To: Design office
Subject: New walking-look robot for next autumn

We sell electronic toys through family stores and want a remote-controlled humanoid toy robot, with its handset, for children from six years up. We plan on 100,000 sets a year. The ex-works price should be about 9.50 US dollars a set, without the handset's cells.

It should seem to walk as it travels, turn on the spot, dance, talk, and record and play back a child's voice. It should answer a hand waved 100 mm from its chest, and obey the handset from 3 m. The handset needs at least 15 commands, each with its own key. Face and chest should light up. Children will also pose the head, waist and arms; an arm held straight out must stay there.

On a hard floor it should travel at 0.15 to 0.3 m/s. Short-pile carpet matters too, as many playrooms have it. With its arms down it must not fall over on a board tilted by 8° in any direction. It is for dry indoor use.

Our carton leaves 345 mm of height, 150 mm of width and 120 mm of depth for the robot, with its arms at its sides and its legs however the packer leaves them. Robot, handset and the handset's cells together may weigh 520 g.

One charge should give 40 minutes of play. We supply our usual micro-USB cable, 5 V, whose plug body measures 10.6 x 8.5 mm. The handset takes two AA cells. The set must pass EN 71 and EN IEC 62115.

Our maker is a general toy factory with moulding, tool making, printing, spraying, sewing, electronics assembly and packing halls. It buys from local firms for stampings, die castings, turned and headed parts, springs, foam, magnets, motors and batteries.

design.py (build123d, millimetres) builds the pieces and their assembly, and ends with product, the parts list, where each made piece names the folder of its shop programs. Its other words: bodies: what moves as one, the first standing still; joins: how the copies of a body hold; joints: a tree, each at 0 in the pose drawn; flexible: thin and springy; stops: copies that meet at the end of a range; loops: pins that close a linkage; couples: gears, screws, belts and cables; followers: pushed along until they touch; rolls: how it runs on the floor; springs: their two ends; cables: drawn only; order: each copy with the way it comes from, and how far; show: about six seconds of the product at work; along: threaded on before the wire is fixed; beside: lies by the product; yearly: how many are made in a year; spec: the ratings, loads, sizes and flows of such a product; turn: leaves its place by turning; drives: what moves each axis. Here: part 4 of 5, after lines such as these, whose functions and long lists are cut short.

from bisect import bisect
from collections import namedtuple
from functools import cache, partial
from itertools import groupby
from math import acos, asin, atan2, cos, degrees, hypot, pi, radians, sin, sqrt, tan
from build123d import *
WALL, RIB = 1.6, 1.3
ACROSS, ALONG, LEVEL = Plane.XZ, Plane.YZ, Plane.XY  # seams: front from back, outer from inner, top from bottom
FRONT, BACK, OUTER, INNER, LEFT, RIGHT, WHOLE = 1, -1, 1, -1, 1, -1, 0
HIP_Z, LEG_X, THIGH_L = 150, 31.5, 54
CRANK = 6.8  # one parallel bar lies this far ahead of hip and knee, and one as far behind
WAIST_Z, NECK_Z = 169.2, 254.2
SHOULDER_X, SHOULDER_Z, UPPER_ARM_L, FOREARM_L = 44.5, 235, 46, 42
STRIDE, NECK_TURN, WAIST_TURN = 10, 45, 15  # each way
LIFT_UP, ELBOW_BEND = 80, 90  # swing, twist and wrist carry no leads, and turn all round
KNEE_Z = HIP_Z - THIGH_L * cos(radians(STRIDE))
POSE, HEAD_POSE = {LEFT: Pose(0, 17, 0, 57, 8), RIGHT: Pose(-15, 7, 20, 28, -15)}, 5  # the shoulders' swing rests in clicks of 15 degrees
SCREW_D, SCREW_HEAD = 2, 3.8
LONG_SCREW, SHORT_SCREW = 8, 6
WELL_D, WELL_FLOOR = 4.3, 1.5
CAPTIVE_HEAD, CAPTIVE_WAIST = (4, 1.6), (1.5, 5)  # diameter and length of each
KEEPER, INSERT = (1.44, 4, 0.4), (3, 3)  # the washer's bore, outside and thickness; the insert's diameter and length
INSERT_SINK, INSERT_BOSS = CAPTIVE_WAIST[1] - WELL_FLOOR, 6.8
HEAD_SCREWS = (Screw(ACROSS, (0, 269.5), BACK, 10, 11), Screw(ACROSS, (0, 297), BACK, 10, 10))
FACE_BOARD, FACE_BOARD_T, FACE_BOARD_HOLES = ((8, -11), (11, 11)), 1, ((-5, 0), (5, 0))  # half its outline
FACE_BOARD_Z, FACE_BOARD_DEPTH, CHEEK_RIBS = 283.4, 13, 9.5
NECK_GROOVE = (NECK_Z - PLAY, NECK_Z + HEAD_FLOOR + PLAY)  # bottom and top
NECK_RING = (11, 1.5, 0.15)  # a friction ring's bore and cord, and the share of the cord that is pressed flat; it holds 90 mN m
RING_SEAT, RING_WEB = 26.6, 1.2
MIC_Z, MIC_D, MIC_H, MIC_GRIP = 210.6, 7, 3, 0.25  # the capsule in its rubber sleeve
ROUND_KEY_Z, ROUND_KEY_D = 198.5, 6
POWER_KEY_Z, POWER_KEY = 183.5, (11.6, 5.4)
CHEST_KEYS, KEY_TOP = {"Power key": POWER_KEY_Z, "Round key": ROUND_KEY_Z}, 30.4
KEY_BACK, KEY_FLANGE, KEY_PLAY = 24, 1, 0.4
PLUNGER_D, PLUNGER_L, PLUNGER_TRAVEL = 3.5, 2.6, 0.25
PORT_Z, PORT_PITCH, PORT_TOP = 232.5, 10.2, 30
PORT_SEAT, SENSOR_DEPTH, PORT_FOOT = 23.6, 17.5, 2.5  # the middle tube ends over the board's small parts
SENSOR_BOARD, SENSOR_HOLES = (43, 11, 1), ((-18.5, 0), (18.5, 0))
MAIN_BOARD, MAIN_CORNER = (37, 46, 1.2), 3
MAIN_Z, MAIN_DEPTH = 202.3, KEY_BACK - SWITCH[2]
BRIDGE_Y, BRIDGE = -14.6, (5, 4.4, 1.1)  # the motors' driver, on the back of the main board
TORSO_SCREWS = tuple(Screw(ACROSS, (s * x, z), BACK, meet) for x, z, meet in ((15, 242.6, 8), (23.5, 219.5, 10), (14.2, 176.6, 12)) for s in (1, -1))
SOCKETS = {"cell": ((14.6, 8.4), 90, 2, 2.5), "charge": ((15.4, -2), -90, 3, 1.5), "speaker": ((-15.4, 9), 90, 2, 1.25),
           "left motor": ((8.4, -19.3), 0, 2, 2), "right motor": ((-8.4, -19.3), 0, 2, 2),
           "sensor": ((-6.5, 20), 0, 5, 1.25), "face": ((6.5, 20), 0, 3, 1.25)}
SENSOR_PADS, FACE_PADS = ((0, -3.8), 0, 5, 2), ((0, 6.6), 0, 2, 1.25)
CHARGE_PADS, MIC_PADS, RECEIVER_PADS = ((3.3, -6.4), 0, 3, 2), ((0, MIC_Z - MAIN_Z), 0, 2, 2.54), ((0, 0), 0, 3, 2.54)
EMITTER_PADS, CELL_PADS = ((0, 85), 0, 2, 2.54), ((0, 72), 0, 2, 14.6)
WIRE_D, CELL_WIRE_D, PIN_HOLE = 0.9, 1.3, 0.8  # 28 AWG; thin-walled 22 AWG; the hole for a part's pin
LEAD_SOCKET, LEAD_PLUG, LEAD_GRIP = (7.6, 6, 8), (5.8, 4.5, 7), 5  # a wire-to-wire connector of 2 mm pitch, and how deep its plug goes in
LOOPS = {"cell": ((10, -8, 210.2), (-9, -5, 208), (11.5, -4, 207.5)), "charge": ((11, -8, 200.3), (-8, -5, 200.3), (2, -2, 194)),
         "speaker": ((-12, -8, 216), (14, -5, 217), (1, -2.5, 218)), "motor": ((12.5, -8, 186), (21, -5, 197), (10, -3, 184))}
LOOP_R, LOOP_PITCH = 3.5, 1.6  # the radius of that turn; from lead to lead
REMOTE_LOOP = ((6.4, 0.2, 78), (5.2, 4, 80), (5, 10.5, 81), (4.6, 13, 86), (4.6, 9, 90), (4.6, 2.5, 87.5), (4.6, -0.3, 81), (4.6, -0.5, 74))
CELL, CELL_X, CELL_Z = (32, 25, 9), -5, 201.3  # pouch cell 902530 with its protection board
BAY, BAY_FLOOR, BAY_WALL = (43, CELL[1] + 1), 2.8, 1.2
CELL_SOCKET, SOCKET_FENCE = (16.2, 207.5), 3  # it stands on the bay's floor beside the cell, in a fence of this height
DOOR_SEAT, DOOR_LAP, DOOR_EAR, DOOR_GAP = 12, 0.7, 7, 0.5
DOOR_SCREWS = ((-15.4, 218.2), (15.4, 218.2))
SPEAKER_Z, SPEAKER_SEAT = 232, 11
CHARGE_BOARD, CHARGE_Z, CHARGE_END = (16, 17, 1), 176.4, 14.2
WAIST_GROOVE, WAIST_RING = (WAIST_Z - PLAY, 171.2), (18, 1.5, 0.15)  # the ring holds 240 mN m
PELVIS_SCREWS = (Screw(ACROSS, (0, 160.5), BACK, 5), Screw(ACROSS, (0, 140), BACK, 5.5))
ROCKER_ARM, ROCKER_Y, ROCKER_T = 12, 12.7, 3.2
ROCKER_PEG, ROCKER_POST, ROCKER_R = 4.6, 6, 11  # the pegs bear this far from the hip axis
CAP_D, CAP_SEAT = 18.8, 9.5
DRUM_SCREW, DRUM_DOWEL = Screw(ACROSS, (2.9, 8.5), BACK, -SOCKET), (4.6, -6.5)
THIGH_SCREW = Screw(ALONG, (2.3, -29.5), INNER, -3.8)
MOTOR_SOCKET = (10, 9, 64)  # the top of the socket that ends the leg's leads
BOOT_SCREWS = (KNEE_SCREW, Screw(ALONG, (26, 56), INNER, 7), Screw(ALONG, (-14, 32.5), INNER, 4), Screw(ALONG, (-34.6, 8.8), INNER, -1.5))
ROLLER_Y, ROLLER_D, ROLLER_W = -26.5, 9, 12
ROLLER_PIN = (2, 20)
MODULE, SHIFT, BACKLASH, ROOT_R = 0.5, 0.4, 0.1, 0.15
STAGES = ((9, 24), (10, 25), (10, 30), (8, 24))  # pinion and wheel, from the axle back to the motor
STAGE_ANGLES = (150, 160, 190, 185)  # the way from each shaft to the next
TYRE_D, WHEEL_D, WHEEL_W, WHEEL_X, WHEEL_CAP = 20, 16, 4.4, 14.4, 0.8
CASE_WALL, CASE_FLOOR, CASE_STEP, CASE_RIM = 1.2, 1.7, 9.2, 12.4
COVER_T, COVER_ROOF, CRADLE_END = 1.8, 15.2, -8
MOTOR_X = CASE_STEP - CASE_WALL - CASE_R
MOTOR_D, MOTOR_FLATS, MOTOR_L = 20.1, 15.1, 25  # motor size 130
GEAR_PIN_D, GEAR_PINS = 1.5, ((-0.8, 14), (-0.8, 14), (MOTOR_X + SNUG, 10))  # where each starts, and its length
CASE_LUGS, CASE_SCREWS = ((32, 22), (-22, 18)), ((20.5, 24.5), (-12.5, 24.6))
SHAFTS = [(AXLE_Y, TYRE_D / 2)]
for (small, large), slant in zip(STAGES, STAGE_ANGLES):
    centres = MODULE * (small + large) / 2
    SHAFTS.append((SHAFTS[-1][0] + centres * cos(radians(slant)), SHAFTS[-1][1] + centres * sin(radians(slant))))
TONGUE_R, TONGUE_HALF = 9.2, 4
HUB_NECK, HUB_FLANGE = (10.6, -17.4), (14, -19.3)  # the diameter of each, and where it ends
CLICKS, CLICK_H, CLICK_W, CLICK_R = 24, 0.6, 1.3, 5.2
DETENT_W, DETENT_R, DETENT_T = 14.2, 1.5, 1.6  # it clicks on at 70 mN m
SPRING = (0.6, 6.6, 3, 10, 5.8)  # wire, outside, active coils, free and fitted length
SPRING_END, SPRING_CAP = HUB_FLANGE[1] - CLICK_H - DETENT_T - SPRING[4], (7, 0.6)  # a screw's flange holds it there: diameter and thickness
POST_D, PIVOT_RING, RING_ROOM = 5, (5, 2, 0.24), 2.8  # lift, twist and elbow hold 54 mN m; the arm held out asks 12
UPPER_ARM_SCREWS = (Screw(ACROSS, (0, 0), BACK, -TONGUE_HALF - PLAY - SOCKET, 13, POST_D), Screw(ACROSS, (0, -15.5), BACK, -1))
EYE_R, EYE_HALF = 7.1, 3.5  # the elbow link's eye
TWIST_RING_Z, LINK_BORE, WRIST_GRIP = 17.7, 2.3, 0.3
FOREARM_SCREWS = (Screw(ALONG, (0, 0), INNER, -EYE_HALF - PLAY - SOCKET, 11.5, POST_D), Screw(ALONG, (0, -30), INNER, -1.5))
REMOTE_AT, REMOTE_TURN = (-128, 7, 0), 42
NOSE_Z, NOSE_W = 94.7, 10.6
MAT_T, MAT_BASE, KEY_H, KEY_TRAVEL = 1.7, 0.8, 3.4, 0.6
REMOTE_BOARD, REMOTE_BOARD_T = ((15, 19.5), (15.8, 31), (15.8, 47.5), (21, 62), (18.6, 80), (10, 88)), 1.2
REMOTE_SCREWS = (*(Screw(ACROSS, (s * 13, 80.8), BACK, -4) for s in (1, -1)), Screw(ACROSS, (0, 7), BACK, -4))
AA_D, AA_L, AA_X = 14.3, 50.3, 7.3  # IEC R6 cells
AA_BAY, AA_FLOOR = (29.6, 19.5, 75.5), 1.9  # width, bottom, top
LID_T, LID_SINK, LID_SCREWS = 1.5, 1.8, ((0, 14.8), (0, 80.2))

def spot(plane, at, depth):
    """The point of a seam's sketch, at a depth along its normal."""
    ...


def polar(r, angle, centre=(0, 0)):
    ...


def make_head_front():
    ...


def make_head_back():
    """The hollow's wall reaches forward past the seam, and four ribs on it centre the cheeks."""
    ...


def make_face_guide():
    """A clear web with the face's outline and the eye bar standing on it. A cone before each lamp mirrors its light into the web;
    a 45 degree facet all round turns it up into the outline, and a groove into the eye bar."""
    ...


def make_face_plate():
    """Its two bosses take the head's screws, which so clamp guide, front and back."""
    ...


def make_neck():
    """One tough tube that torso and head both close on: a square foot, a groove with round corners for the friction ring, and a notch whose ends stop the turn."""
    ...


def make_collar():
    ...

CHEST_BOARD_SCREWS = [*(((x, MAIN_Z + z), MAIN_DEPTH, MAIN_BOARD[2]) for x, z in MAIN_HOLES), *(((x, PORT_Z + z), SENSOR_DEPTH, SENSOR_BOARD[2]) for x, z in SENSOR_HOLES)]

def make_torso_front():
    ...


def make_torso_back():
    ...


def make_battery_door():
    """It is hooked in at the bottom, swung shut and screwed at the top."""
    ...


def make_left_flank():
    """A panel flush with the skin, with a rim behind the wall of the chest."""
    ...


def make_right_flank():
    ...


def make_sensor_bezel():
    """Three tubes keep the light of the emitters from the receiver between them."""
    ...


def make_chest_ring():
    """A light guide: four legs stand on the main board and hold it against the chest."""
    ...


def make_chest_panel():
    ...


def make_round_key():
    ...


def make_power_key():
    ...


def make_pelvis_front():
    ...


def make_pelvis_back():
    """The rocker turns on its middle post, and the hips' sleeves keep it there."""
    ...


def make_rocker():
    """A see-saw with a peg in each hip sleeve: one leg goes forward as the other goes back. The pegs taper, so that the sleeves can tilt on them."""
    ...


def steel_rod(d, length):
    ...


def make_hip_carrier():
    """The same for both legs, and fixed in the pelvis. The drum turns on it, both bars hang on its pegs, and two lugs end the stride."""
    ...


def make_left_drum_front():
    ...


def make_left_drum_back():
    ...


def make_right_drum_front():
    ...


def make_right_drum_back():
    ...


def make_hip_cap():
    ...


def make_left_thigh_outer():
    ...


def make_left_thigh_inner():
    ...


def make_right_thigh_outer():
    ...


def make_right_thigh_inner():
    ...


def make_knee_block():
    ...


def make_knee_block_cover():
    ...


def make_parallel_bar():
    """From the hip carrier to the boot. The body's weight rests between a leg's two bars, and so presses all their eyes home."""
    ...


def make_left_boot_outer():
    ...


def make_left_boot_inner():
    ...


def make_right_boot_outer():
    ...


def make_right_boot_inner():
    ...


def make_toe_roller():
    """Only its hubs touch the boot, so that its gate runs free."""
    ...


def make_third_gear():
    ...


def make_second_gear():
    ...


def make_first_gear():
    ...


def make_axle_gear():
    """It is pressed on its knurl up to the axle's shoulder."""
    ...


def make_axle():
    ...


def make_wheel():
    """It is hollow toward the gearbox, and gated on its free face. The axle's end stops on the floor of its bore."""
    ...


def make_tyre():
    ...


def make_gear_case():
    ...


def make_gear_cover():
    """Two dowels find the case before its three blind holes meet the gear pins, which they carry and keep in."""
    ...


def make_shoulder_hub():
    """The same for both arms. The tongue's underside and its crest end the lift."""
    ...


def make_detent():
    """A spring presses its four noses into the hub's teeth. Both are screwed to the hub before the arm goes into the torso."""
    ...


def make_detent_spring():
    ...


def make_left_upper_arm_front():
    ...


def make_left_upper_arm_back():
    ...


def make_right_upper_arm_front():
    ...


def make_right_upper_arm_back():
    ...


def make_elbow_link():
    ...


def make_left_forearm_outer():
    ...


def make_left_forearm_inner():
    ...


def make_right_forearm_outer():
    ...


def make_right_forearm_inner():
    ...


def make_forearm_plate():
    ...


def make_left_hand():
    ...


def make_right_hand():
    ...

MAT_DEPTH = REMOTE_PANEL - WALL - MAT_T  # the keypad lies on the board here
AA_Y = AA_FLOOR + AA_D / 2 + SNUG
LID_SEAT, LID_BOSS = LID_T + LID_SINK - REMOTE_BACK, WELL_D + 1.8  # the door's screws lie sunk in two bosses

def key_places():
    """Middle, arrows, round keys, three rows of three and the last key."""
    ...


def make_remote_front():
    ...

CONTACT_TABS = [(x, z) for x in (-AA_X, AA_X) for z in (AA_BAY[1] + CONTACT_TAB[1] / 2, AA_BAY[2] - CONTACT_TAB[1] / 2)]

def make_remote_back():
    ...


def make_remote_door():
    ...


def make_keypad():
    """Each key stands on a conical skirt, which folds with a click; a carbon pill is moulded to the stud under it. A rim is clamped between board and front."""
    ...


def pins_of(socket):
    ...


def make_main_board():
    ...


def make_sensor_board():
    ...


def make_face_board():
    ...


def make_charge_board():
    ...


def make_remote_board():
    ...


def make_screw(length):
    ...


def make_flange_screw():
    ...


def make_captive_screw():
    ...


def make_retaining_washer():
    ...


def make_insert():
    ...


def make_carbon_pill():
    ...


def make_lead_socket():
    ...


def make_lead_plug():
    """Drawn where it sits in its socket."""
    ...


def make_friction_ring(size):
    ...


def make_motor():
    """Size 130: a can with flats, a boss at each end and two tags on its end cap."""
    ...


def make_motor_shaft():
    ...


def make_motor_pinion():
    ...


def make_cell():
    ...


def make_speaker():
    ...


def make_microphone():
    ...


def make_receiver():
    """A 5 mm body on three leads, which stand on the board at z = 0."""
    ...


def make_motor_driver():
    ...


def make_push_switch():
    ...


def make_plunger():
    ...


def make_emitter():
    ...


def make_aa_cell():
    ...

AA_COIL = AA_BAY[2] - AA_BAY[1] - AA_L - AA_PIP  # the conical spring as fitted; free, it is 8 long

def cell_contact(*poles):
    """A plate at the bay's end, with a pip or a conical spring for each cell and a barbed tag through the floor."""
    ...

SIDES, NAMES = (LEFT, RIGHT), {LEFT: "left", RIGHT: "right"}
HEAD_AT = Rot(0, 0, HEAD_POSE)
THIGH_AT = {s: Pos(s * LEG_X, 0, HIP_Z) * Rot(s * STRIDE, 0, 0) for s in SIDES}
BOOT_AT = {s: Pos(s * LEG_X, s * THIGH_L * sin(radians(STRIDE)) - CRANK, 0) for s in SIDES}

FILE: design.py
BARS = {"bar": -CRANK, "rear bar": CRANK}
BAR_AT = {(s, name): Pos(0, y, 0) * THIGH_AT[s] for s in SIDES for name, y in BARS.items()}
SHOULDER_AT = {s: Pos(s * SHOULDER_X, 0, SHOULDER_Z) for s in SIDES}
HUB_AT = {s: SHOULDER_AT[s] * Rot(-POSE[s].swing, 0, 0) for s in SIDES}
ARM_AT = {s: HUB_AT[s] * Rot(0, -s * POSE[s].lift, 0) for s in SIDES}
LINK_AT = {s: ARM_AT[s] * Pos(0, 0, -UPPER_ARM_L) * Rot(0, 0, s * POSE[s].twist) for s in SIDES}
FOREARM_AT = {s: LINK_AT[s] * Rot(-POSE[s].elbow, 0, 0) for s in SIDES}
HAND_AT = {s: FOREARM_AT[s] * Pos(0, 0, -FOREARM_L) * Rot(0, 0, s * POSE[s].wrist) for s in SIDES}
OVER = {LEFT: Location(), RIGHT: Rot(0, 0, 180)}  # turns a piece round for the other side
DETENT_AT = {s: SHOULDER_AT[s] * OVER[s] * Pos(HUB_FLANGE[1] - CLICK_H, 0, 0) for s in SIDES}
ROCKER_TILT = degrees(asin(ROCKER_R * tan(radians(STRIDE)) / ROCKER_ARM))
PEG_PATH = atan2(ROCKER_R * (1 / cos(radians(STRIDE)) - 1), ROCKER_ARM * (1 - cos(radians(ROCKER_TILT))))  # a peg slides along its slot and a little out of it
ROCKER_AT = Pos(0, ROCKER_Y, HIP_Z) * Rot(0, -ROCKER_TILT, 0) * Location(ACROSS)
REMOTE_PLACE = Pos(REMOTE_AT) * Rot(0, 0, REMOTE_TURN)
MAIN_AT = Location(Plane(spot(ACROSS, (0, MAIN_Z), MAIN_DEPTH - MAIN_BOARD[2]), x_dir=(1, 0, 0), z_dir=(0, -1, 0)))
SENSOR_AT = Location(Plane(spot(ACROSS, (0, PORT_Z), SENSOR_DEPTH - SENSOR_BOARD[2]), x_dir=(1, 0, 0), z_dir=(0, -1, 0)))
FACE_AT = HEAD_AT * Location(Plane(spot(ACROSS, (0, FACE_BOARD_Z), FACE_BOARD_DEPTH - FACE_BOARD_T), x_dir=(1, 0, 0), z_dir=(0, -1, 0)))
CHARGE_AT = Pos(0, CHARGE_END - CHARGE_BOARD[1] / 2, CHARGE_Z)
MOTOR_SOCKET_AT = {s: BOOT_AT[s] * Location(Plane((s * MOTOR_SOCKET[0], *MOTOR_SOCKET[1:]), x_dir=(0, 1, 0), z_dir=(0, 0, -1))) for s in SIDES}
CELL_SOCKET_AT = Location(Plane(spot(ACROSS, CELL_SOCKET, -BAY_FLOOR), x_dir=(0, 0, 1), z_dir=(0, 1, 0)))
GEAR_TURNS = [0]  # each gear is turned so that its teeth lie in the gaps of the one before
for (small, large), slant in zip(STAGES, STAGE_ANGLES):
    GEAR_TURNS.append(slant + 180 - (180 - large * (slant - GEAR_TURNS[-1])) / small)


def facing(plane, at, depth, way=1):
    """A place on a seam's sketch, with z along the normal or against it."""
    return Location(Plane(spot(plane, at, depth), x_dir=plane.x_dir, z_dir=plane.z_dir * way))


def seated(screw, s=LEFT):
    """The place of a screw's head on the floor of its well; on the right side, mirrored."""
    head, way = spot(screw.plane, screw.at, screw.meet + screw.way * WELL_FLOOR), screw.plane.z_dir * screw.way
    return Location(Plane((s * head.X, head.Y, head.Z), z_dir=(s * way.X, way.Y, way.Z)))


def shaft_at(s, k, x=0):
    return BOOT_AT[s] * facing(ALONG, SHAFTS[k], x) * Rot(0, 0, GEAR_TURNS[k])


def point(place, x=0, y=0, z=0):
    return [round(v, 3) for v in (place * Pos(x, y, z)).position]


def way(place, x=0, y=0, z=0):
    return [round(v, 5) for v in (place * Pos(x, y, z)).position - place.position]


if __name__ == "__main__":
    long_screw, short_screw, pivot_ring = make_screw(LONG_SCREW), make_screw(SHORT_SCREW), make_friction_ring(PIVOT_RING)
    flange_screw, captive_screw, keeper, insert, pill = make_flange_screw(), make_captive_screw(), make_retaining_washer(), make_insert(), make_carbon_pill()
    block, block_cover, carrier, lead_socket, lead_plug = make_knee_block(), make_knee_block_cover(), make_hip_carrier(), make_lead_socket(), make_lead_plug()
    case, cover, motor, motor_shaft, pinion = make_gear_case(), make_gear_cover(), make_motor(), make_motor_shaft(), make_motor_pinion()
    first_gear, second_gear, third_gear, axle_gear = make_first_gear(), make_second_gear(), make_third_gear(), make_axle_gear()

    axle, wheel, tyre, roller, roller_pin = make_axle(), make_wheel(), make_tyre(), make_toe_roller(), steel_rod(*ROLLER_PIN)
    long_pin, short_pin = steel_rod(GEAR_PIN_D, GEAR_PINS[0][1]), steel_rod(GEAR_PIN_D, GEAR_PINS[2][1])
    bar, cap, link, plate, detent, spring = make_parallel_bar(), make_hip_cap(), make_elbow_link(), make_forearm_plate(), make_detent(), make_detent_spring()
    hub, switch, plunger, aa_cell = make_shoulder_hub(), make_push_switch(), make_plunger(), make_aa_cell()
    wheel_places = [BOOT_AT[s] * facing(ALONG, SHAFTS[0], side * WHEEL_X, side) for s in SIDES for side in (1, -1)]
    door_seats = [*(facing(ACROSS, at, -DOOR_SEAT, -1) for at in DOOR_SCREWS), *(REMOTE_PLACE * facing(ACROSS, at, LID_SEAT, -1) for at in LID_SCREWS)]
    bay_top, bay_bottom = REMOTE_PLACE * Pos(0, AA_Y, AA_BAY[2]) * Rot(0, 180, 0), REMOTE_PLACE * Pos(0, AA_Y, AA_BAY[1])
    assembly = Compound(children=[
        BOOT_AT[LEFT] * make_left_boot_outer(),  # Left boot outer-1
        BOOT_AT[LEFT] * make_left_boot_inner(),  # Left boot inner-1
        BOOT_AT[RIGHT] * make_right_boot_outer(),  # Right boot outer-1
        BOOT_AT[RIGHT] * make_right_boot_inner(),  # Right boot inner-1
        *[BOOT_AT[s] * seated(screw, s) * long_screw for s in SIDES for screw in BOOT_SCREWS],  # Boot screw
        *[BOOT_AT[s] * facing(ALONG, (ROLLER_Y, ROLLER_D / 2), 0) * roller for s in SIDES],  # Toe roller
        *[BOOT_AT[s] * facing(ALONG, (ROLLER_Y, ROLLER_D / 2), -ROLLER_PIN[1] / 2) * roller_pin for s in SIDES],  # Roller pin
        *[BOOT_AT[s] * case for s in SIDES],  # Gear case
        *[BOOT_AT[s] * cover for s in SIDES],  # Gear cover
        *[BOOT_AT[s] * facing(ALONG, at, CASE_RIM + COVER_T) * short_screw for s in SIDES for at in CASE_SCREWS],  # Gearbox screw
        *[BOOT_AT[s] * facing(ALONG, SHAFTS[4], MOTOR_X) * motor for s in SIDES],  # Motor
        *[shaft_at(s, 4, MOTOR_X) * motor_shaft for s in SIDES],  # Motor shaft
        *[shaft_at(s, 4) * pinion for s in SIDES],  # Motor pinion
        *[shaft_at(s, 3) * first_gear for s in SIDES],  # First gear
        *[shaft_at(s, 2) * second_gear for s in SIDES],  # Second gear
        *[shaft_at(s, 1) * third_gear for s in SIDES],  # Third gear
        *[shaft_at(s, 0) * axle_gear for s in SIDES],  # Axle gear
        *[shaft_at(s, k, GEAR_PINS[k - 1][0]) * long_pin for s in SIDES for k in (1, 2)],  # Long gear pin
        *[shaft_at(s, 3, GEAR_PINS[2][0]) * short_pin for s in SIDES],  # Short gear pin
        *[shaft_at(s, 0) * axle for s in SIDES],  # Axle
        *[place * wheel for place in wheel_places],  # Wheel
        *[place * tyre for place in wheel_places],  # Tyre
        *[place * lead_socket for place in (*MOTOR_SOCKET_AT.values(), CELL_SOCKET_AT)],  # Lead socket
        *[place * lead_plug for place in (*MOTOR_SOCKET_AT.values(), CELL_SOCKET_AT)],  # Lead plug
        THIGH_AT[LEFT] * make_left_thigh_outer(),  # Left thigh outer-1
        THIGH_AT[LEFT] * make_left_thigh_inner(),  # Left thigh inner-1
        THIGH_AT[RIGHT] * make_right_thigh_outer(),  # Right thigh outer-1
        THIGH_AT[RIGHT] * make_right_thigh_inner(),  # Right thigh inner-1
        *[THIGH_AT[s] * seated(THIGH_SCREW, s) * long_screw for s in SIDES],  # Thigh screw
        *[THIGH_AT[s] * Pos(0, -CRANK, -THIGH_L) * block for s in SIDES],  # Knee block
        *[THIGH_AT[s] * Pos(0, -CRANK, -THIGH_L) * block_cover for s in SIDES],  # Knee block cover
        *[BAR_AT[s, name] * OVER[s] * bar for s in SIDES for name in BARS],  # Parallel bar
        THIGH_AT[LEFT] * make_left_drum_front(),  # Left drum front-1
        THIGH_AT[LEFT] * make_left_drum_back(),  # Left drum back-1
        THIGH_AT[RIGHT] * make_right_drum_front(),  # Right drum front-1
        THIGH_AT[RIGHT] * make_right_drum_back(),  # Right drum back-1
        *[THIGH_AT[s] * seated(DRUM_SCREW, s) * long_screw for s in SIDES],  # Drum screw
        *[THIGH_AT[s] * facing(ALONG, (0, 0), s * CAP_SEAT, s) * cap for s in SIDES],  # Hip cap
        make_pelvis_front(),  # Pelvis front-1
        make_pelvis_back(),  # Pelvis back-1
        *[seated(screw) * long_screw for screw in PELVIS_SCREWS],  # Pelvis screw
        *[Pos(s * LEG_X, 0, HIP_Z) * OVER[s] * carrier for s in SIDES],  # Hip carrier
        ROCKER_AT * make_rocker(),  # Rocker-1
        Pos(0, 0, sum(WAIST_GROOVE) / 2) * make_friction_ring(WAIST_RING),  # Waist ring-1
        make_torso_front(),  # Torso front-1
        make_torso_back(),  # Torso back-1
        *[seated(screw) * long_screw for screw in TORSO_SCREWS],  # Torso screw
        make_left_flank(),  # Left flank-1
        make_right_flank(),  # Right flank-1
        make_neck(),  # Neck-1
        make_collar(),  # Collar-1
        make_sensor_bezel(),  # Sensor bezel-1
        make_chest_ring(),  # Chest ring-1
        make_chest_panel(),  # Chest panel-1
        facing(ACROSS, (0, ROUND_KEY_Z), KEY_BACK) * make_round_key(),  # Round key-1
        facing(ACROSS, (0, POWER_KEY_Z), KEY_BACK) * make_power_key(),  # Power key-1
        *[facing(ACROSS, (0, z), MAIN_DEPTH) * switch for z in CHEST_KEYS.values()],  # Push switch
        *[facing(ACROSS, (0, z), MAIN_DEPTH) * plunger for z in CHEST_KEYS.values()],  # Switch plunger
        facing(ACROSS, (0, MIC_Z), RING_SEAT - RING_WEB) * make_microphone(),  # Microphone-1
        MAIN_AT * make_main_board(),  # Main board-1
        MAIN_AT * facing(LEVEL, (0, BRIDGE_Y), 0, -1) * make_motor_driver(),  # Motor driver-1
        SENSOR_AT * make_sensor_board(),  # Sensor board-1
        facing(ACROSS, (0, PORT_Z), SENSOR_DEPTH) * make_receiver(),  # Receiver-1
        *[facing(ACROSS, at, depth - thick, -1) * short_screw for at, depth, thick in CHEST_BOARD_SCREWS],  # Board screw
        CHARGE_AT * make_charge_board(),  # Charge board-1
        facing(ACROSS, (0, SPEAKER_Z), -SPEAKER_SEAT, -1) * make_speaker(),  # Speaker-1
        facing(ACROSS, (CELL_X, CELL_Z), -BAY_FLOOR, -1) * make_cell(),  # Lithium cell-1
        make_battery_door(),  # Battery door-1
        *[seat * Pos(0, 0, WELL_FLOOR) * captive_screw for seat in door_seats[:2]],  # Door screw
        *[seat * Pos(0, 0, -INSERT_SINK) * keeper for seat in door_seats],  # Retaining washer
        *[seat * Pos(0, 0, -INSERT_SINK) * insert for seat in door_seats],  # Door insert
        HEAD_AT * make_head_front(),  # Head front-1
        HEAD_AT * make_head_back(),  # Head back-1
        HEAD_AT * make_face_guide(),  # Face guide-1
        HEAD_AT * make_face_plate(),  # Face plate-1
        FACE_AT * make_face_board(),  # Face board-1
        *[FACE_AT * facing(LEVEL, at, 0, -1) * short_screw for at in FACE_BOARD_HOLES],  # Face board screw
        *[HEAD_AT * seated(screw) * long_screw for screw in HEAD_SCREWS],  # Head screw
        Pos(0, 0, sum(NECK_GROOVE) / 2) * make_friction_ring(NECK_RING),  # Neck ring-1
        *[HUB_AT[s] * OVER[s] * hub for s in SIDES],  # Shoulder hub
        *[DETENT_AT[s] * detent for s in SIDES],  # Detent
        *[DETENT_AT[s] * facing(ALONG, (0, 0), -DETENT_T, -1) * spring for s in SIDES],  # Detent spring
        *[HUB_AT[s] * OVER[s] * facing(ALONG, (0, 0), SPRING_END, -1) * flange_screw for s in SIDES],  # Detent screw
        *[HUB_AT[s] * facing(ACROSS, (0, 0), TONGUE_HALF - RING_ROOM / 2) * pivot_ring for s in SIDES],  # Lift ring
        ARM_AT[LEFT] * make_left_upper_arm_front(),  # Left upper arm front-1
        ARM_AT[LEFT] * make_left_upper_arm_back(),  # Left upper arm back-1
        ARM_AT[RIGHT] * make_right_upper_arm_front(),  # Right upper arm front-1
        ARM_AT[RIGHT] * make_right_upper_arm_back(),  # Right upper arm back-1
        *[ARM_AT[s] * seated(screw, s) * long_screw for s in SIDES for screw in UPPER_ARM_SCREWS],  # Upper arm screw
        *[LINK_AT[s] * OVER[s] * link for s in SIDES],  # Elbow link
        *[LINK_AT[s] * Pos(0, 0, TWIST_RING_Z) * pivot_ring for s in SIDES],  # Twist ring
        *[LINK_AT[s] * facing(ALONG, (0, 0), s * (EYE_HALF - RING_ROOM / 2)) * pivot_ring for s in SIDES],  # Elbow ring
        FOREARM_AT[LEFT] * make_left_forearm_outer(),  # Left forearm outer-1
        FOREARM_AT[LEFT] * make_left_forearm_inner(),  # Left forearm inner-1
        FOREARM_AT[RIGHT] * make_right_forearm_outer(),  # Right forearm outer-1
        FOREARM_AT[RIGHT] * make_right_forearm_inner(),  # Right forearm inner-1
        *[FOREARM_AT[s] * seated(screw, s) * long_screw for s in SIDES for screw in FOREARM_SCREWS],  # Forearm screw
        *[FOREARM_AT[s] * OVER[s] * plate for s in SIDES],  # Forearm plate
        HAND_AT[LEFT] * make_left_hand(),  # Left hand-1
        HAND_AT[RIGHT] * make_right_hand(),  # Right hand-1
        REMOTE_PLACE * make_remote_front(),  # Remote front-1
        REMOTE_PLACE * make_remote_back(),  # Remote back-1
        REMOTE_PLACE * make_remote_door(),  # Remote door-1
        REMOTE_PLACE * make_keypad(),  # Keypad-1
        *[REMOTE_PLACE * facing(ACROSS, at, MAT_DEPTH + KEY_TRAVEL) * pill for at in key_places()],  # Carbon pill
        REMOTE_PLACE * facing(ACROSS, (0, 0), MAT_DEPTH - REMOTE_BOARD_T) * make_remote_board(),  # Remote board-1
        REMOTE_PLACE * Pos(0, 0, NOSE_Z - WALL - 1.2) * make_emitter(),  # Emitter-1
        *[REMOTE_PLACE * seated(screw) * long_screw for screw in REMOTE_SCREWS],  # Remote screw
        *[seat * Pos(0, 0, WELL_FLOOR) * captive_screw for seat in door_seats[2:]],  # Remote door screw
        bay_bottom * cell_contact((-AA_X, True), (AA_X, False)),  # Bridge contact-1
        bay_top * Pos(AA_X, 0, 0) * cell_contact((0, False)),  # Plus contact-1
        bay_top * Pos(-AA_X, 0, 0) * cell_contact((0, True)),  # Minus contact-1
        *[end * Pos(-AA_X, 0, AA_COIL) * aa_cell for end in (bay_bottom, bay_top)],  # AA cell
    ])


# ================================================================ The product
WHITE, BLACK, GREY, NAVY, GLOW, IVORY = "#f2f2f2 plastic", "#26282b plastic", "#77797c plastic", "#10303f plastic", "#19b9f2 plastic", "#ece8dc plastic"
ACETAL = "acetal (POM)"


def moulded(finish, *names, material="ABS"):
    return {name: {"folder": name.lower().replace(" ", "_"), "material": material, "finish": finish} for name in names}


def paired(*names):
    return [f"{side} {name}" for name in names for side in ("Left", "Right")]


def copies(name, s=None, each=1):
    """The copies of a piece: all of them, or those of one side."""
    first = each if s == RIGHT else 0
    return [f"{name}-{first + k + 1}" for k in range(each)]


def one(name, s):
    return copies(name, s)[0]


def own(name, s):
    """The copy of a piece that has a left and a right shape."""
    return f"{NAMES[s].title()} {name}-1"


def put(what, towards=None, travel=20):
    step = {"put": [what] if isinstance(what, str) else list(what)}
    return {**step, "from": towards, "travel": travel} if towards else step


def hinge(name, on, moves, at, axis, **more):
    return {"name": name, "type": "hinge", "on": on, "moves": moves, "at": at, "axis": axis, **more}


def leg_bodies(s):
    n = NAMES[s]
    return {f"{n} boot": [own("boot outer", s), own("boot inner", s), *copies("Boot screw", s, 4), *copies("Gearbox screw", s, 2), *copies("Long gear pin", s, 2),
                          *(one(p, s) for p in ("Roller pin", "Gear case", "Gear cover", "Motor", "Short gear pin", "Lead socket", "Lead plug"))],
            f"{n} thigh": [*(own(p, s) for p in ("thigh outer", "thigh inner", "drum front", "drum back")),
                           *(one(p, s) for p in ("Knee block", "Knee block cover", "Thigh screw", "Drum screw", "Hip cap"))],
            **{f"{n} {name}": [bar] for name, bar in zip(BARS, copies("Parallel bar", s, 2))}, f"{n} roller": [one("Toe roller", s)],
            f"{n} axle": [one("Axle", s), one("Axle gear", s), *copies("Wheel", s, 2), *copies("Tyre", s, 2)],
            f"{n} third gear": [one("Third gear", s)], f"{n} second gear": [one("Second gear", s)], f"{n} first gear": [one("First gear", s)],
            f"{n} rotor": [one("Motor shaft", s), one("Motor pinion", s)]}


def arm_bodies(s):
    n = NAMES[s]
    return {f"{n} hub": [one(p, s) for p in ("Shoulder hub", "Lift ring", "Detent spring", "Detent screw")], f"{n} detent": [one("Detent", s)],
            f"{n} upper arm": [own("upper arm front", s), own("upper arm back", s), *copies("Upper arm screw", s, 2)],
            f"{n} link": [one("Elbow link", s), one("Twist ring", s), one("Elbow ring", s)],
            f"{n} forearm": [own("forearm outer", s), own("forearm inner", s), one("Forearm plate", s), *copies("Forearm screw", s, 2)], f"{n} hand": [own("hand", s)]}


TRAIN = ("axle", "third gear", "second gear", "first gear", "rotor")
TRAIN_GEARS = ("Axle gear", "Third gear", "Second gear", "First gear", "Motor pinion")
X, Z, TO_FRONT, TO_BACK = [1, 0, 0], [0, 0, 1], [0, -1, 0], [0, 1, 0]


def boot_joints(s):
    n = NAMES[s]
    return [*(hinge(f"{n} {name}", f"{n} boot", f"{n} {name}", point(BOOT_AT[s], 0, CRANK + y, KNEE_Z), X) for name, y in BARS.items()),
            hinge(f"{n} roller", f"{n} boot", f"{n} roller", point(BOOT_AT[s], 0, ROLLER_Y, ROLLER_D / 2), X),
            *(hinge(f"{n} {part}", f"{n} boot", f"{n} {part}", point(BOOT_AT[s], 0, *at), X) for part, at in zip(TRAIN, SHAFTS))]


def arm_joints(s):
    n, pose = NAMES[s], POSE[s]
    clear = {f"{n} shoulder lift": LIFT_UP - 10 - pose.lift}
    return [hinge(f"{n} shoulder swing", "torso", f"{n} hub", point(HUB_AT[s]), [-1, 0, 0],
                  holds_by=[one("Detent", s), one("Shoulder hub", s)], after={f"{n} shoulder lift": 15}),
            {"name": f"{n} detent", "type": "slide", "on": "torso", "moves": f"{n} detent", "at": point(DETENT_AT[s]), "axis": [s, 0, 0], "range": [-2 * CLICK_H, 0]},
            hinge(f"{n} shoulder lift", f"{n} hub", f"{n} upper arm", point(ARM_AT[s]), way(HUB_AT[s], 0, -s, 0), range=[-pose.lift, LIFT_UP - pose.lift],
                  holds_by=[one("Lift ring", s), own("upper arm front", s)], after={f"{n} shoulder swing": 60}),
            hinge(f"{n} arm twist", f"{n} upper arm", f"{n} link", point(LINK_AT[s]), way(ARM_AT[s], 0, 0, s),
                  holds_by=[one("Twist ring", s), own("upper arm front", s)], after=clear),
            hinge(f"{n} elbow", f"{n} link", f"{n} forearm", point(LINK_AT[s]), way(LINK_AT[s], -1), range=[-pose.elbow, ELBOW_BEND - pose.elbow],
                  holds_by=[one("Elbow ring", s), own("forearm outer", s)], after=clear),
            hinge(f"{n} wrist", f"{n} forearm", f"{n} hand", point(HAND_AT[s]), way(FOREARM_AT[s], 0, 0, s),
                  holds_by=[own("hand", s), own("forearm outer", s)], after=clear)]


def arm_stops(s):
    meeting = {"shoulder lift": (one("Shoulder hub", s), own("upper arm front", s)), "elbow": (one("Elbow link", s), own("forearm outer", s))}
    ranges = {joint["name"]: joint.get("range") for joint in arm_joints(s)}
    return [{"joint": f"{NAMES[s]} {name}", "at": end, "between": list(pair)} for name, pair in meeting.items() for end in ranges[f"{NAMES[s]} {name}"]]


def leg_joins(s):
    """The axle is knurled under gear and wheels. Motor and gear pins are pressed lightly, and shut in at both ends as well."""
    (far, near), case = copies("Wheel", s, 2), one("Gear case", s)
    pressed = [(one("Motor", s), case), (one("Motor pinion", s), one("Motor shaft", s)), (one("Short gear pin", s), case), *((pin, case) for pin in copies("Long gear pin", s, 2)),
               *((part, one("Axle", s)) for part in (far, near, one("Axle gear", s))), *zip(copies("Tyre", s, 2), (far, near))]
    return [*([*pair, "press"] for pair in pressed), [one("Lead socket", s), own("boot outer", s), "glue"]]


def leg_order(s):
    """The leg's two leads, with the socket at their end, are threaded through the carrier first, and laid in each open half."""
    n, inward, outward, forward = NAMES[s], [-s, 0, 0], [s, 0, 0], way(THIGH_AT[s], 0, -1)
    (wheel_1, wheel_2), (tyre_1, tyre_2), (block_1, block_2) = copies("Wheel", s, 2), copies("Tyre", s, 2), (one("Knee block", s), one("Knee block cover", s))[::s]
    return [{"group": f"{n} axle", "steps": [put(one("Axle", s)), put(one("Axle gear", s), X)]},
            {"group": f"{n} gearbox", "steps": [
                put(one("Gear case", s)), put([one("Motor", s), one("Motor shaft", s)], [-1, 0, 0], 30), put(one("Motor pinion", s), X),
                put([*copies("Long gear pin", s, 2), one("Short gear pin", s)], X), put(f"@{n} axle", X, 40),
                *(put(one(gear, s), X) for gear in TRAIN_GEARS[1:4]), put(one("Gear cover", s), X), put(copies("Gearbox screw", s, 2), X),
                put(wheel_1, X), put(tyre_1, X), put(wheel_2, [-1, 0, 0]), put(tyre_2, [-1, 0, 0])]},
            {"group": f"{n} bars", "steps": [put(one("Hip carrier", s)), put(copies("Parallel bar", s, 2), outward)]},
            {"group": f"{n} hip", "steps": [put(own("drum back", s)), put(f"@{n} bars", forward, 35), put(one("Hip cap", s), forward, 30), put(own("drum front", s), forward, 30),
                                            put(one("Drum screw", s), way(THIGH_AT[s], 0, 1))]},
            {"group": f"{n} thigh", "steps": [put(own("thigh outer", s)), put(block_1, inward), put(f"@{n} hip", inward, 40), put(block_2, inward),
                                              {"put": [own("thigh inner", s)], "path": [[-10 * s, 0, 0], way(THIGH_AT[s], 0, 0, -60)]}, put(one("Thigh screw", s), inward)]},
            {"group": f"{n} leg", "steps": [put(own("boot outer", s)), put(f"@{n} gearbox", inward, 50), put(one("Roller pin", s), inward, 30), put(one("Toe roller", s), inward, 30),
                                            put(f"@{n} thigh", inward, 50), put(one("Lead socket", s), inward, 30),
                                            {"put": [one("Lead plug", s)], "path": [[0, 0, -LEAD_GRIP - 1], [-30 * s, 0, 0]]},
                                            put(own("boot inner", s), inward, 50), put(copies("Boot screw", s, 4), inward, 45)]}]


def arm_order(s):
    n, inward, back = NAMES[s], way(FOREARM_AT[s], -s), way(ARM_AT[s], 0, 1)
    return [{"group": f"{n} link", "steps": [put(one("Elbow link", s)), put(one("Twist ring", s), way(LINK_AT[s], 0, 0, 1)), put(one("Elbow ring", s), way(LINK_AT[s], s))]},
            {"group": f"{n} forearm", "steps": [put(own("forearm outer", s)), put(one("Forearm plate", s), way(FOREARM_AT[s], s)), put(f"@{n} link", inward),
                                                put(own("hand", s), inward), put(own("forearm inner", s), inward), put(copies("Forearm screw", s, 2), inward)]},
            {"group": f"{n} hub", "steps": [put(one("Shoulder hub", s)), put(one("Lift ring", s), way(ARM_AT[s], 0, -1)),
                                            *(put(one(p, s), [-s, 0, 0]) for p in ("Detent", "Detent spring", "Detent screw"))]},
            {"group": f"{n} arm", "steps": [put(own("upper arm front", s)), put(f"@{n} hub", back, 25), put(f"@{n} forearm", back, 90), put(own("upper arm back", s), back),
                                            put(copies("Upper arm screw", s, 2), back)]}]


def wire(colour, *points, d=WIRE_D):
    return {"d": d, "finish": f"{colour} pvc", "through": [list(p) for p in points]}


def plugged(socket, k):
    """A lead's first two points: in its plug on the back of the main board, and straight out of it."""
    x, y = pins_of(SOCKETS[socket])[k]
    return [("torso", point(MAIN_AT, x, y)), ("torso", point(MAIN_AT, x, y, -7))]


def loop(name, pole, s=LEFT):
    """A lead's slack. The leads of one plug lie side by side, one at each pole."""
    out, turn, back = (Vector(at) for at in LOOPS[name])
    along, behind = Vector(turn.X - out.X, 0, turn.Z - out.Z).normalized(), Vector(0, 1, 0)
    bend = [turn + along * (u - LOOP_R) + behind * v for u, v in (polar(LOOP_R, angle) for angle in (-90, -30, 30, 90))]
    beside = along.cross(behind) * (pole * LOOP_PITCH / 2)
    places = [at + beside for at in (out, *bend, back + behind * (pole * WIRE_D / 2))]
    return [("torso", point(Location(), s * at.X, at.Y, at.Z)) for at in places]


PLUG_END = LEAD_SOCKET[2] - LEAD_GRIP + LEAD_PLUG[2]


def motor_leads(s, k):
    """Down the leg to the socket in the boot, and from its plug to the motor."""
    n, beside, pole, colour = NAMES[s], 1.2 * k - 0.6, 2 * k - 1, ("red", "black")[k]
    thigh = lambda x, y, z: (f"{n} thigh", point(THIGH_AT[s], s * x, y, z))
    boot = lambda x, y, z: (f"{n} boot", point(BOOT_AT[s], x, y, z))
    pelvis, socket = lambda x, y, z: ("pelvis", [s * x, y, z]), lambda z: (f"{n} boot", point(MOTOR_SOCKET_AT[s], pole, 0, z))
    tag = SHAFTS[4][0] + 3 - 6 * k, SHAFTS[4][1] + MOTOR_FLATS / 2 + 1.3
    return [wire(colour, *plugged(f"{n} motor", k), *loop("motor", -s * pole, s), ("torso", [s * 4.8, beside - 4.6, 178]), pelvis(4.4, beside - 1, 168),
                 pelvis(4.8, beside, 158), pelvis(9, beside, 152.5), pelvis(LEG_X - 5, beside, HIP_Z + 1), thigh(0, beside, -4), thigh(beside, -1.5, -16), thigh(beside, -2.4, -28),
                 thigh(beside, -1.9, -36), thigh(beside, -1, -45), thigh(beside, 0, -54), thigh(beside, -3, -64), boot(s * 6, 7 + pole, 76), socket(-4), socket(0)),
            wire(colour, socket(PLUG_END), socket(PLUG_END + 4), boot(s * 5, 6 + pole, 44), boot(beside - 10, -3 - k, 35), boot(MOTOR_X + 3.5 - MOTOR_L + k, tag[0], tag[1] + 4),
                 boot(MOTOR_X + 3 - MOTOR_L, *tag))]


def face_lead(k):
    """It uses the outer two poles of its plug on the main board."""
    x, y = pins_of(FACE_PADS)[k]
    s, torso, head = 2 * k - 1, lambda *p: ("torso", list(p)), lambda *p: ("head", point(HEAD_AT, *p))
    return wire(("red", "black")[k], *plugged("face", 2 * k), torso(2 + s, -4, 229), torso(s, 0, 244), torso(1.4 * s, -0.6, 260), head(3.6 * s, -2.4, 261.6), head(5 * s, -7.5, 263),
                head(5.4 * s, -10, 268), head(3.6 * s, -9.4, 274.5), head(1.6 * s, -7.4, 283), ("head", point(FACE_AT, x, y - 1, -5)),
                ("head", point(FACE_AT, x, y)))

def chest_leads():
    colours, torso = ("red", "black", "white", "yellow", "green"), lambda *p: ("torso", list(p))
    leads = [wire(colours[k], *plugged("sensor", k), ("torso", point(SENSOR_AT, x, y, -5)), ("torso", point(SENSOR_AT, x, y))) for k, (x, y) in enumerate(pins_of(SENSOR_PADS))]
    leads += [wire(colours[k], *plugged("charge", k), *loop("charge", 2 * k - 2), ("torso", point(CHARGE_AT, x + 3, y, 10)), ("torso", point(CHARGE_AT, x, y, CHARGE_BOARD[2])))
              for k, (x, y) in enumerate(pins_of(CHARGE_PADS))]
    for k, s in enumerate((-1, 1)):
        socket = lambda z: ("torso", point(CELL_SOCKET_AT, s, 0, z))
        leads += [wire(colours[k], *plugged("cell", k), *loop("cell", -s), socket(-4), socket(0), d=CELL_WIRE_D),
                  wire(colours[k], socket(PLUG_END), socket(PLUG_END + 1.5), torso(CELL_SOCKET[0] + s, DOOR_SEAT + 2.6, CELL_SOCKET[1] - 5 + s),
                       torso(CELL_SOCKET[0] + s, DOOR_SEAT - 2, CELL_Z - 4 + s), torso(CELL_X + CELL[0] / 2, BAY_FLOOR + CELL[2] / 2, CELL_Z - 7 - 1.5 * s), d=CELL_WIRE_D),
                  wire(colours[k], *plugged("speaker", k), *loop("speaker", s), torso(2 * s - 5, 0, SPEAKER_Z - 11), torso(2 * s - 2, SPEAKER_SEAT - 2.6, SPEAKER_Z - 9))]
    return leads


def remote_leads():
    board, at = REMOTE_BOARD_T - MAT_DEPTH, lambda *p: ("left boot", point(REMOTE_PLACE, *p))
    leads = [wire(colour, at(x, 0, CONTACT_TABS[1][1]), *(at(s * u, v, w) for u, v, w in REMOTE_LOOP), at(x, board, z))
             for colour, s, (x, z) in zip(("red", "black"), (-1, 1), pins_of(CELL_PADS))]
    return leads + [wire(colour, at(x, 0, NOSE_Z - WALL - 5.2), at(x, board, z)) for colour, (x, z) in zip(("black", "red"), pins_of(EMITTER_PADS))]


REMOTE_BEHIND, HEAD_BEHIND, HEAD_AHEAD = way(REMOTE_PLACE, 0, 1), way(HEAD_AT, 0, 1), way(HEAD_AT, 0, -1)
PUSH_SWITCH = "surface-mount push switch PTS645 with its return dome, 5 mm high, 12 V 50 mA"
DOOR_INSERTS, KEEPERS, PILLS = copies("Door insert", each=4), copies("Retaining washer", each=4), copies("Carbon pill", each=len(key_places()))
MOTOR = "small brushed DC motor 130, 3.7 V, 13000 rpm, side tags, with 100 nF across its tags"  # the capacitor is left undrawn

product = {
    "name": "Remote-controlled humanoid toy robot",
    "yearly": 100000,
    "pieces": {
        **moulded(WHITE, *paired("boot outer", "boot inner", "thigh outer", "thigh inner", "upper arm front", "upper arm back", "forearm outer", "forearm inner"),
                  "Pelvis front", "Pelvis back", "Torso front", "Torso back", "Battery door", "Chest panel", "Round key", "Power key"),
        **moulded(BLACK, *paired("drum front", "drum back", "flank"), "Shoulder hub", "Hip cap", "Knee block", "Knee block cover", "Elbow link", "Collar", "Sensor bezel",
                  "Head front", "Head back", "Face plate"),
        **moulded(BLACK, "Neck", "Hip carrier", material="PA6"),
        **moulded("#f6cf1b plastic", "Forearm plate"),
        **moulded(GLOW, "Face guide", "Chest ring", material="PC"),
        **moulded(GREY, *paired("hand"), material="TPE"),
        **moulded(BLACK, "Tyre", material="TPE"),
        **moulded(IVORY, "First gear", "Second gear", "Third gear", "Axle gear", "Rocker", "Detent", material=ACETAL),
        **moulded(BLACK, "Gear case", "Gear cover", "Wheel", "Toe roller", "Parallel bar", material=ACETAL),
        **moulded(NAVY, "Remote front", "Remote back", "Remote door"),
        **moulded("#c3c7ca rubber", "Keypad", material="silicone"),
        **moulded("green", "Main board", "Sensor board", "Face board", "Charge board", "Remote board", material="FR4"),
        **moulded("zinc steel", "Axle", material="cold-heading steel C10C"),
        **moulded("steel", "Detent spring", material="spring steel"),
        **{f"{place} screw": {"bought": f"TAPPING {SCREW_D}x{LONG_SCREW}"} for place in ("Boot", "Thigh", "Drum", "Pelvis", "Torso", "Head", "Upper arm", "Forearm", "Remote")},
        **{f"{place} screw": {"bought": f"TAPPING {SCREW_D}x{SHORT_SCREW}"} for place in ("Gearbox", "Board", "Face board")},
        **{f"{place} screw": {"bought": "captive pan head screw M2x8, waisted", "material": "steel", "finish": "zinc steel", "grams": 0.25,
                              "threads": [{"male": True, "d": SCREW_D, "pitch": 0.4, "from": [0, 0, -CAPTIVE_WAIST[1]], "to": [0, 0, -LONG_SCREW]}]} for place in ("Door", "Remote door")},
        "Retaining washer": {"bought": "push-on retaining washer for M2 captive screws, nylon", "material": "PA6", "finish": "white plastic", "grams": 0.005, "flexible": True},
        "Door insert": {"bought": f"INSERT M{SCREW_D}x{INSERT[1]}"},
        "Detent screw": {"bought": "tapping screw 2 x 6 with a 7 mm flange", "material": "steel", "finish": "zinc steel", "grams": 0.45,
                         "threads": [{"male": True, "d": SCREW_D, "pitch": -0.9, "from": [0, 0, 0], "to": [0, 0, -SHORT_SCREW]}]},
        **{f"{joint} ring": {"bought": f"ORING {bore}x{cord}"} for joint, (bore, cord, _) in
           (("Waist", WAIST_RING), ("Neck", NECK_RING), ("Lift", PIVOT_RING), ("Twist", PIVOT_RING), ("Elbow", PIVOT_RING))},
        "Roller pin": {"bought": f"ISO2338 {ROLLER_PIN[0]}x{ROLLER_PIN[1]}"},
        "Long gear pin": {"bought": f"ISO2338 {GEAR_PIN_D}x{GEAR_PINS[0][1]}"},
        "Short gear pin": {"bought": f"ISO2338 {GEAR_PIN_D}x{GEAR_PINS[2][1]}"},
        "Motor": {"bought": MOTOR, "material": "steel", "finish": "zinc steel", "grams": 16.6},
        "Motor shaft": {"bought": MOTOR, "material": "steel", "finish": "steel", "grams": 0.27},
        "Motor pinion": {"bought": f"motor pinion, 8 teeth, module 0.5, profile shift +{SHIFT}, for a 2 mm shaft", "material": ACETAL, "finish": IVORY, "grams": 0.08},
        "Lithium cell": {"bought": "lithium polymer pouch cell 902530, 3.7 V, 0.6 Ah, 10 C, with a 4 A protection board that carries its own thermistor",
                         "material": "foil pouch, lithium polymer", "finish": "silver foil", "grams": 13},
        "Speaker": {"bought": "mylar toy speaker 28 mm, 8 ohm, 0.5 W", "material": "zinc steel", "finish": "zinc steel", "grams": 5.5},
        "Microphone": {"bought": "electret microphone capsule 6 x 2.7, pins, -42 dB, in a rubber sleeve", "material": "rubber", "finish": "black rubber", "grams": 0.3},
        "Motor driver": {"bought": "twin H-bridge HR8833, HTSSOP-16, 2.7 to 12 V, 2 x 1.5 A", "material": "epoxy", "finish": "black plastic", "grams": 0.06},
        "Receiver": {"bought": "infrared receiver module, 5 mm round, 38 kHz, 3 V", "material": "epoxy", "finish": "black plastic", "grams": 0.3},
        **{f"Lead {half}": {"bought": f"wire-to-wire connector, {half}, 2 poles at 2 mm, keyed, 3 A", "material": "PA6", "finish": IVORY, "grams": grams}
           for half, grams in (("socket", 0.3), ("plug", 0.15))},
        "Carbon pill": {"bought": "conductive carbon pill 3 x 0.5 for keypads", "material": "silicone", "finish": "black rubber", "grams": 0.004},
        "Push switch": {"bought": PUSH_SWITCH, "material": "PA6", "finish": "black plastic", "grams": 0.2},
        "Switch plunger": {"bought": PUSH_SWITCH, "material": "PA6", "finish": "black plastic", "grams": 0.03},
        "Emitter": {"bought": "infrared LED 5 mm, 940 nm, 1.4 V, 0.03 W on average", "material": "epoxy", "finish": "clear", "grams": 0.3},
        "AA cell": {"bought": "CELL AA", "grams": 23},
        **{f"{pole} contact": {"bought": f"AA battery contact, {kind}, nickel-plated spring steel", "material": "spring steel", "finish": "nickel", "grams": grams, "flexible": True}
           for pole, kind, grams in (("Bridge", "twin plate with pip and conical spring", 1.2), ("Plus", "plate with pip", 0.5), ("Minus", "plate with conical spring", 0.6))},
    },
    "bodies": {
        **leg_bodies(LEFT), **leg_bodies(RIGHT),
        "pelvis": ["Pelvis front-1", "Pelvis back-1", "Waist ring-1", *copies("Hip carrier", each=2), *copies("Pelvis screw", each=2)],
        "rocker": ["Rocker-1"],
        "torso": [*(f"{name}-1" for name in ("Torso front", "Torso back", "Left flank", "Right flank", "Neck", "Collar", "Sensor bezel", "Chest ring", "Chest panel", "Receiver",
                                             "Microphone", "Main board", "Motor driver", "Sensor board", "Charge board", "Speaker", "Lithium cell", "Battery door", "Neck ring")),
                  *copies("Torso screw", each=6), *copies("Board screw", each=6), *copies("Door screw", each=2), *copies("Push switch", each=2),
                  *DOOR_INSERTS[:2], *KEEPERS[:2], "Lead socket-3", "Lead plug-3"],
        "head": ["Head front-1", "Head back-1", "Face guide-1", "Face plate-1", "Face board-1", *copies("Face board screw", each=2), *copies("Head screw", each=2)],
        **{key.lower(): [f"{key}-1", f"Switch plunger-{k}"] for k, key in enumerate(CHEST_KEYS, 1)},
        **arm_bodies(LEFT), **arm_bodies(RIGHT),
    },
    "joins": [
        *leg_joins(LEFT), *leg_joins(RIGHT),
        *([one("Forearm plate", s), own("forearm outer", s), "glue"] for s in SIDES),
        *([own("flank", s), "Torso front-1", "glue"] for s in SIDES),
        ["Chest panel-1", "Chest ring-1", "glue"], ["Microphone-1", "Chest ring-1", "press"], ["Speaker-1", "Torso back-1", "glue"],
        ["Lithium cell-1", "Torso back-1", "glue"],  # foam tape, which peels off when the cell is changed
        *([part, "Main board-1", "solder"] for part in (*copies("Push switch", each=2), "Microphone-1", "Motor driver-1")), ["Receiver-1", "Sensor board-1", "solder"],
        *([f"Lead plug-{k}", f"Lead socket-{k}", "press"] for k in (1, 2, 3)), ["Lead socket-3", "Torso back-1", "glue"],
        *([insert, shell, "press"] for insert, shell in zip(DOOR_INSERTS, ["Torso back-1"] * 2 + ["Remote back-1"] * 2)),  # heat-set
        *([washer, screw, "press"] for washer, screw in zip(KEEPERS, [*copies("Door screw", each=2), *copies("Remote door screw", each=2)])),
        *([pill, "Keypad-1", "overmould"] for pill in PILLS),
        *([f"{pole} contact-1", "Remote back-1", "press"] for pole in ("Bridge", "Plus", "Minus")),
        ["Emitter-1", "Remote front-1", "glue"],
    ],
    "joints": [
        # The legs swing freely, and the wheels set the stride. The ankle rings are fixed: the knees keep the soles flat
        hinge("left knee", "left boot", "left thigh", point(THIGH_AT[LEFT], 0, 0, -THIGH_L), X, range=[-2 * STRIDE, 0], holds_by="load"),
        hinge("left hip", "left thigh", "pelvis", point(THIGH_AT[LEFT]), X),
        hinge("right hip", "pelvis", "right thigh", point(THIGH_AT[RIGHT]), X),
        hinge("right knee", "right thigh", "right boot", point(THIGH_AT[RIGHT], 0, 0, -THIGH_L), X),
        hinge("rocker", "pelvis", "rocker", point(ROCKER_AT), TO_BACK),
        hinge("waist", "pelvis", "torso", [0, 0, WAIST_Z], Z, range=[-WAIST_TURN, WAIST_TURN], holds_by=["Waist ring-1", "Torso front-1"],
              after={"left shoulder lift": 20, "right shoulder lift": 20}),
        hinge("neck", "torso", "head", [0, 0, NECK_Z], Z, range=[-NECK_TURN - HEAD_POSE, NECK_TURN - HEAD_POSE], holds_by=["Neck ring-1", "Head front-1"]),
        *({"name": key.lower(), "type": "slide", "on": "torso", "moves": key.lower(), "at": [0, -KEY_BACK, z], "axis": TO_BACK, "range": [0, PLUNGER_TRAVEL]}
          for key, z in CHEST_KEYS.items()),
        *boot_joints(LEFT), *boot_joints(RIGHT), *arm_joints(LEFT), *arm_joints(RIGHT),
    ],
    "stops": [
        *({"joint": "left knee", "at": end, "between": ["Knee block-1", "Left boot outer-1"]} for end in (-2 * STRIDE, 0)),
        *({"joint": "left knee", "at": end, "between": [one("Hip carrier", s), own("drum front", s)]} for s in SIDES for end in (-2 * STRIDE, 0)),
        *({"joint": "waist", "at": s * WAIST_TURN, "between": ["Pelvis front-1", "Torso front-1"]} for s in SIDES),
        *({"joint": "neck", "at": s * NECK_TURN - HEAD_POSE, "between": ["Head front-1", "Neck-1"]} for s in SIDES),
        *arm_stops(LEFT), *arm_stops(RIGHT),
    ],
    "loops": [
        *({"between": [f"{NAMES[s]} {name}", "pelvis"], "at": point(place), "axis": X} for (s, name), place in BAR_AT.items()),
        *({"type": "slot", "between": [f"{NAMES[s]} thigh", "rocker"], "at": point(ROCKER_AT, s * ROCKER_ARM, 0, ROCKER_Y - ROCKER_R),
           "axis": way(THIGH_AT[s], 0, 1), "along": way(THIGH_AT[s], -s * cos(PEG_PATH), sin(PEG_PATH))} for s in SIDES),
    ],
    "couples": [{"follows": f"{NAMES[s]} {TRAIN[k + 1]}", "drive": f"{NAMES[s]} {TRAIN[k]}", "ratio": -large / small, "between": [one(TRAIN_GEARS[k + 1], s), one(TRAIN_GEARS[k], s)]}
                for s in SIDES for k, (small, large) in enumerate(STAGES)],
    "followers": [{"joint": f"{NAMES[s]} detent", "between": [one("Detent", s), one("Shoulder hub", s)], "toward": 1} for s in SIDES],
    "springs": [{"copy": one("Detent spring", s), "from": [f"{NAMES[s]} hub", point(DETENT_AT[s], -DETENT_T - SPRING[4])], "to": [f"{NAMES[s]} detent", point(DETENT_AT[s], -DETENT_T)]}
                for s in SIDES],
    "rolls": {"along": TO_FRONT, "wheels": [*([f"{NAMES[s]} axle", *copies("Tyre", s, 2)] for s in SIDES), *([f"{NAMES[s]} roller", one("Toe roller", s)] for s in SIDES)]},
    # 60:1 and 90% a mesh: 0.5 mN m at the motor gives 20 mN m, and the bridge's limit of 0.9 A gives 60. On a level floor the axle turns at 200 rpm, 0.21 m/s
    "drives": [{"joint": f"{NAMES[s]} axle", "by": [one("Motor", s), one("Motor shaft", s)], "rated": 0.02, "peak": 0.06, "speed": 1200, "brake": False} for s in SIDES],
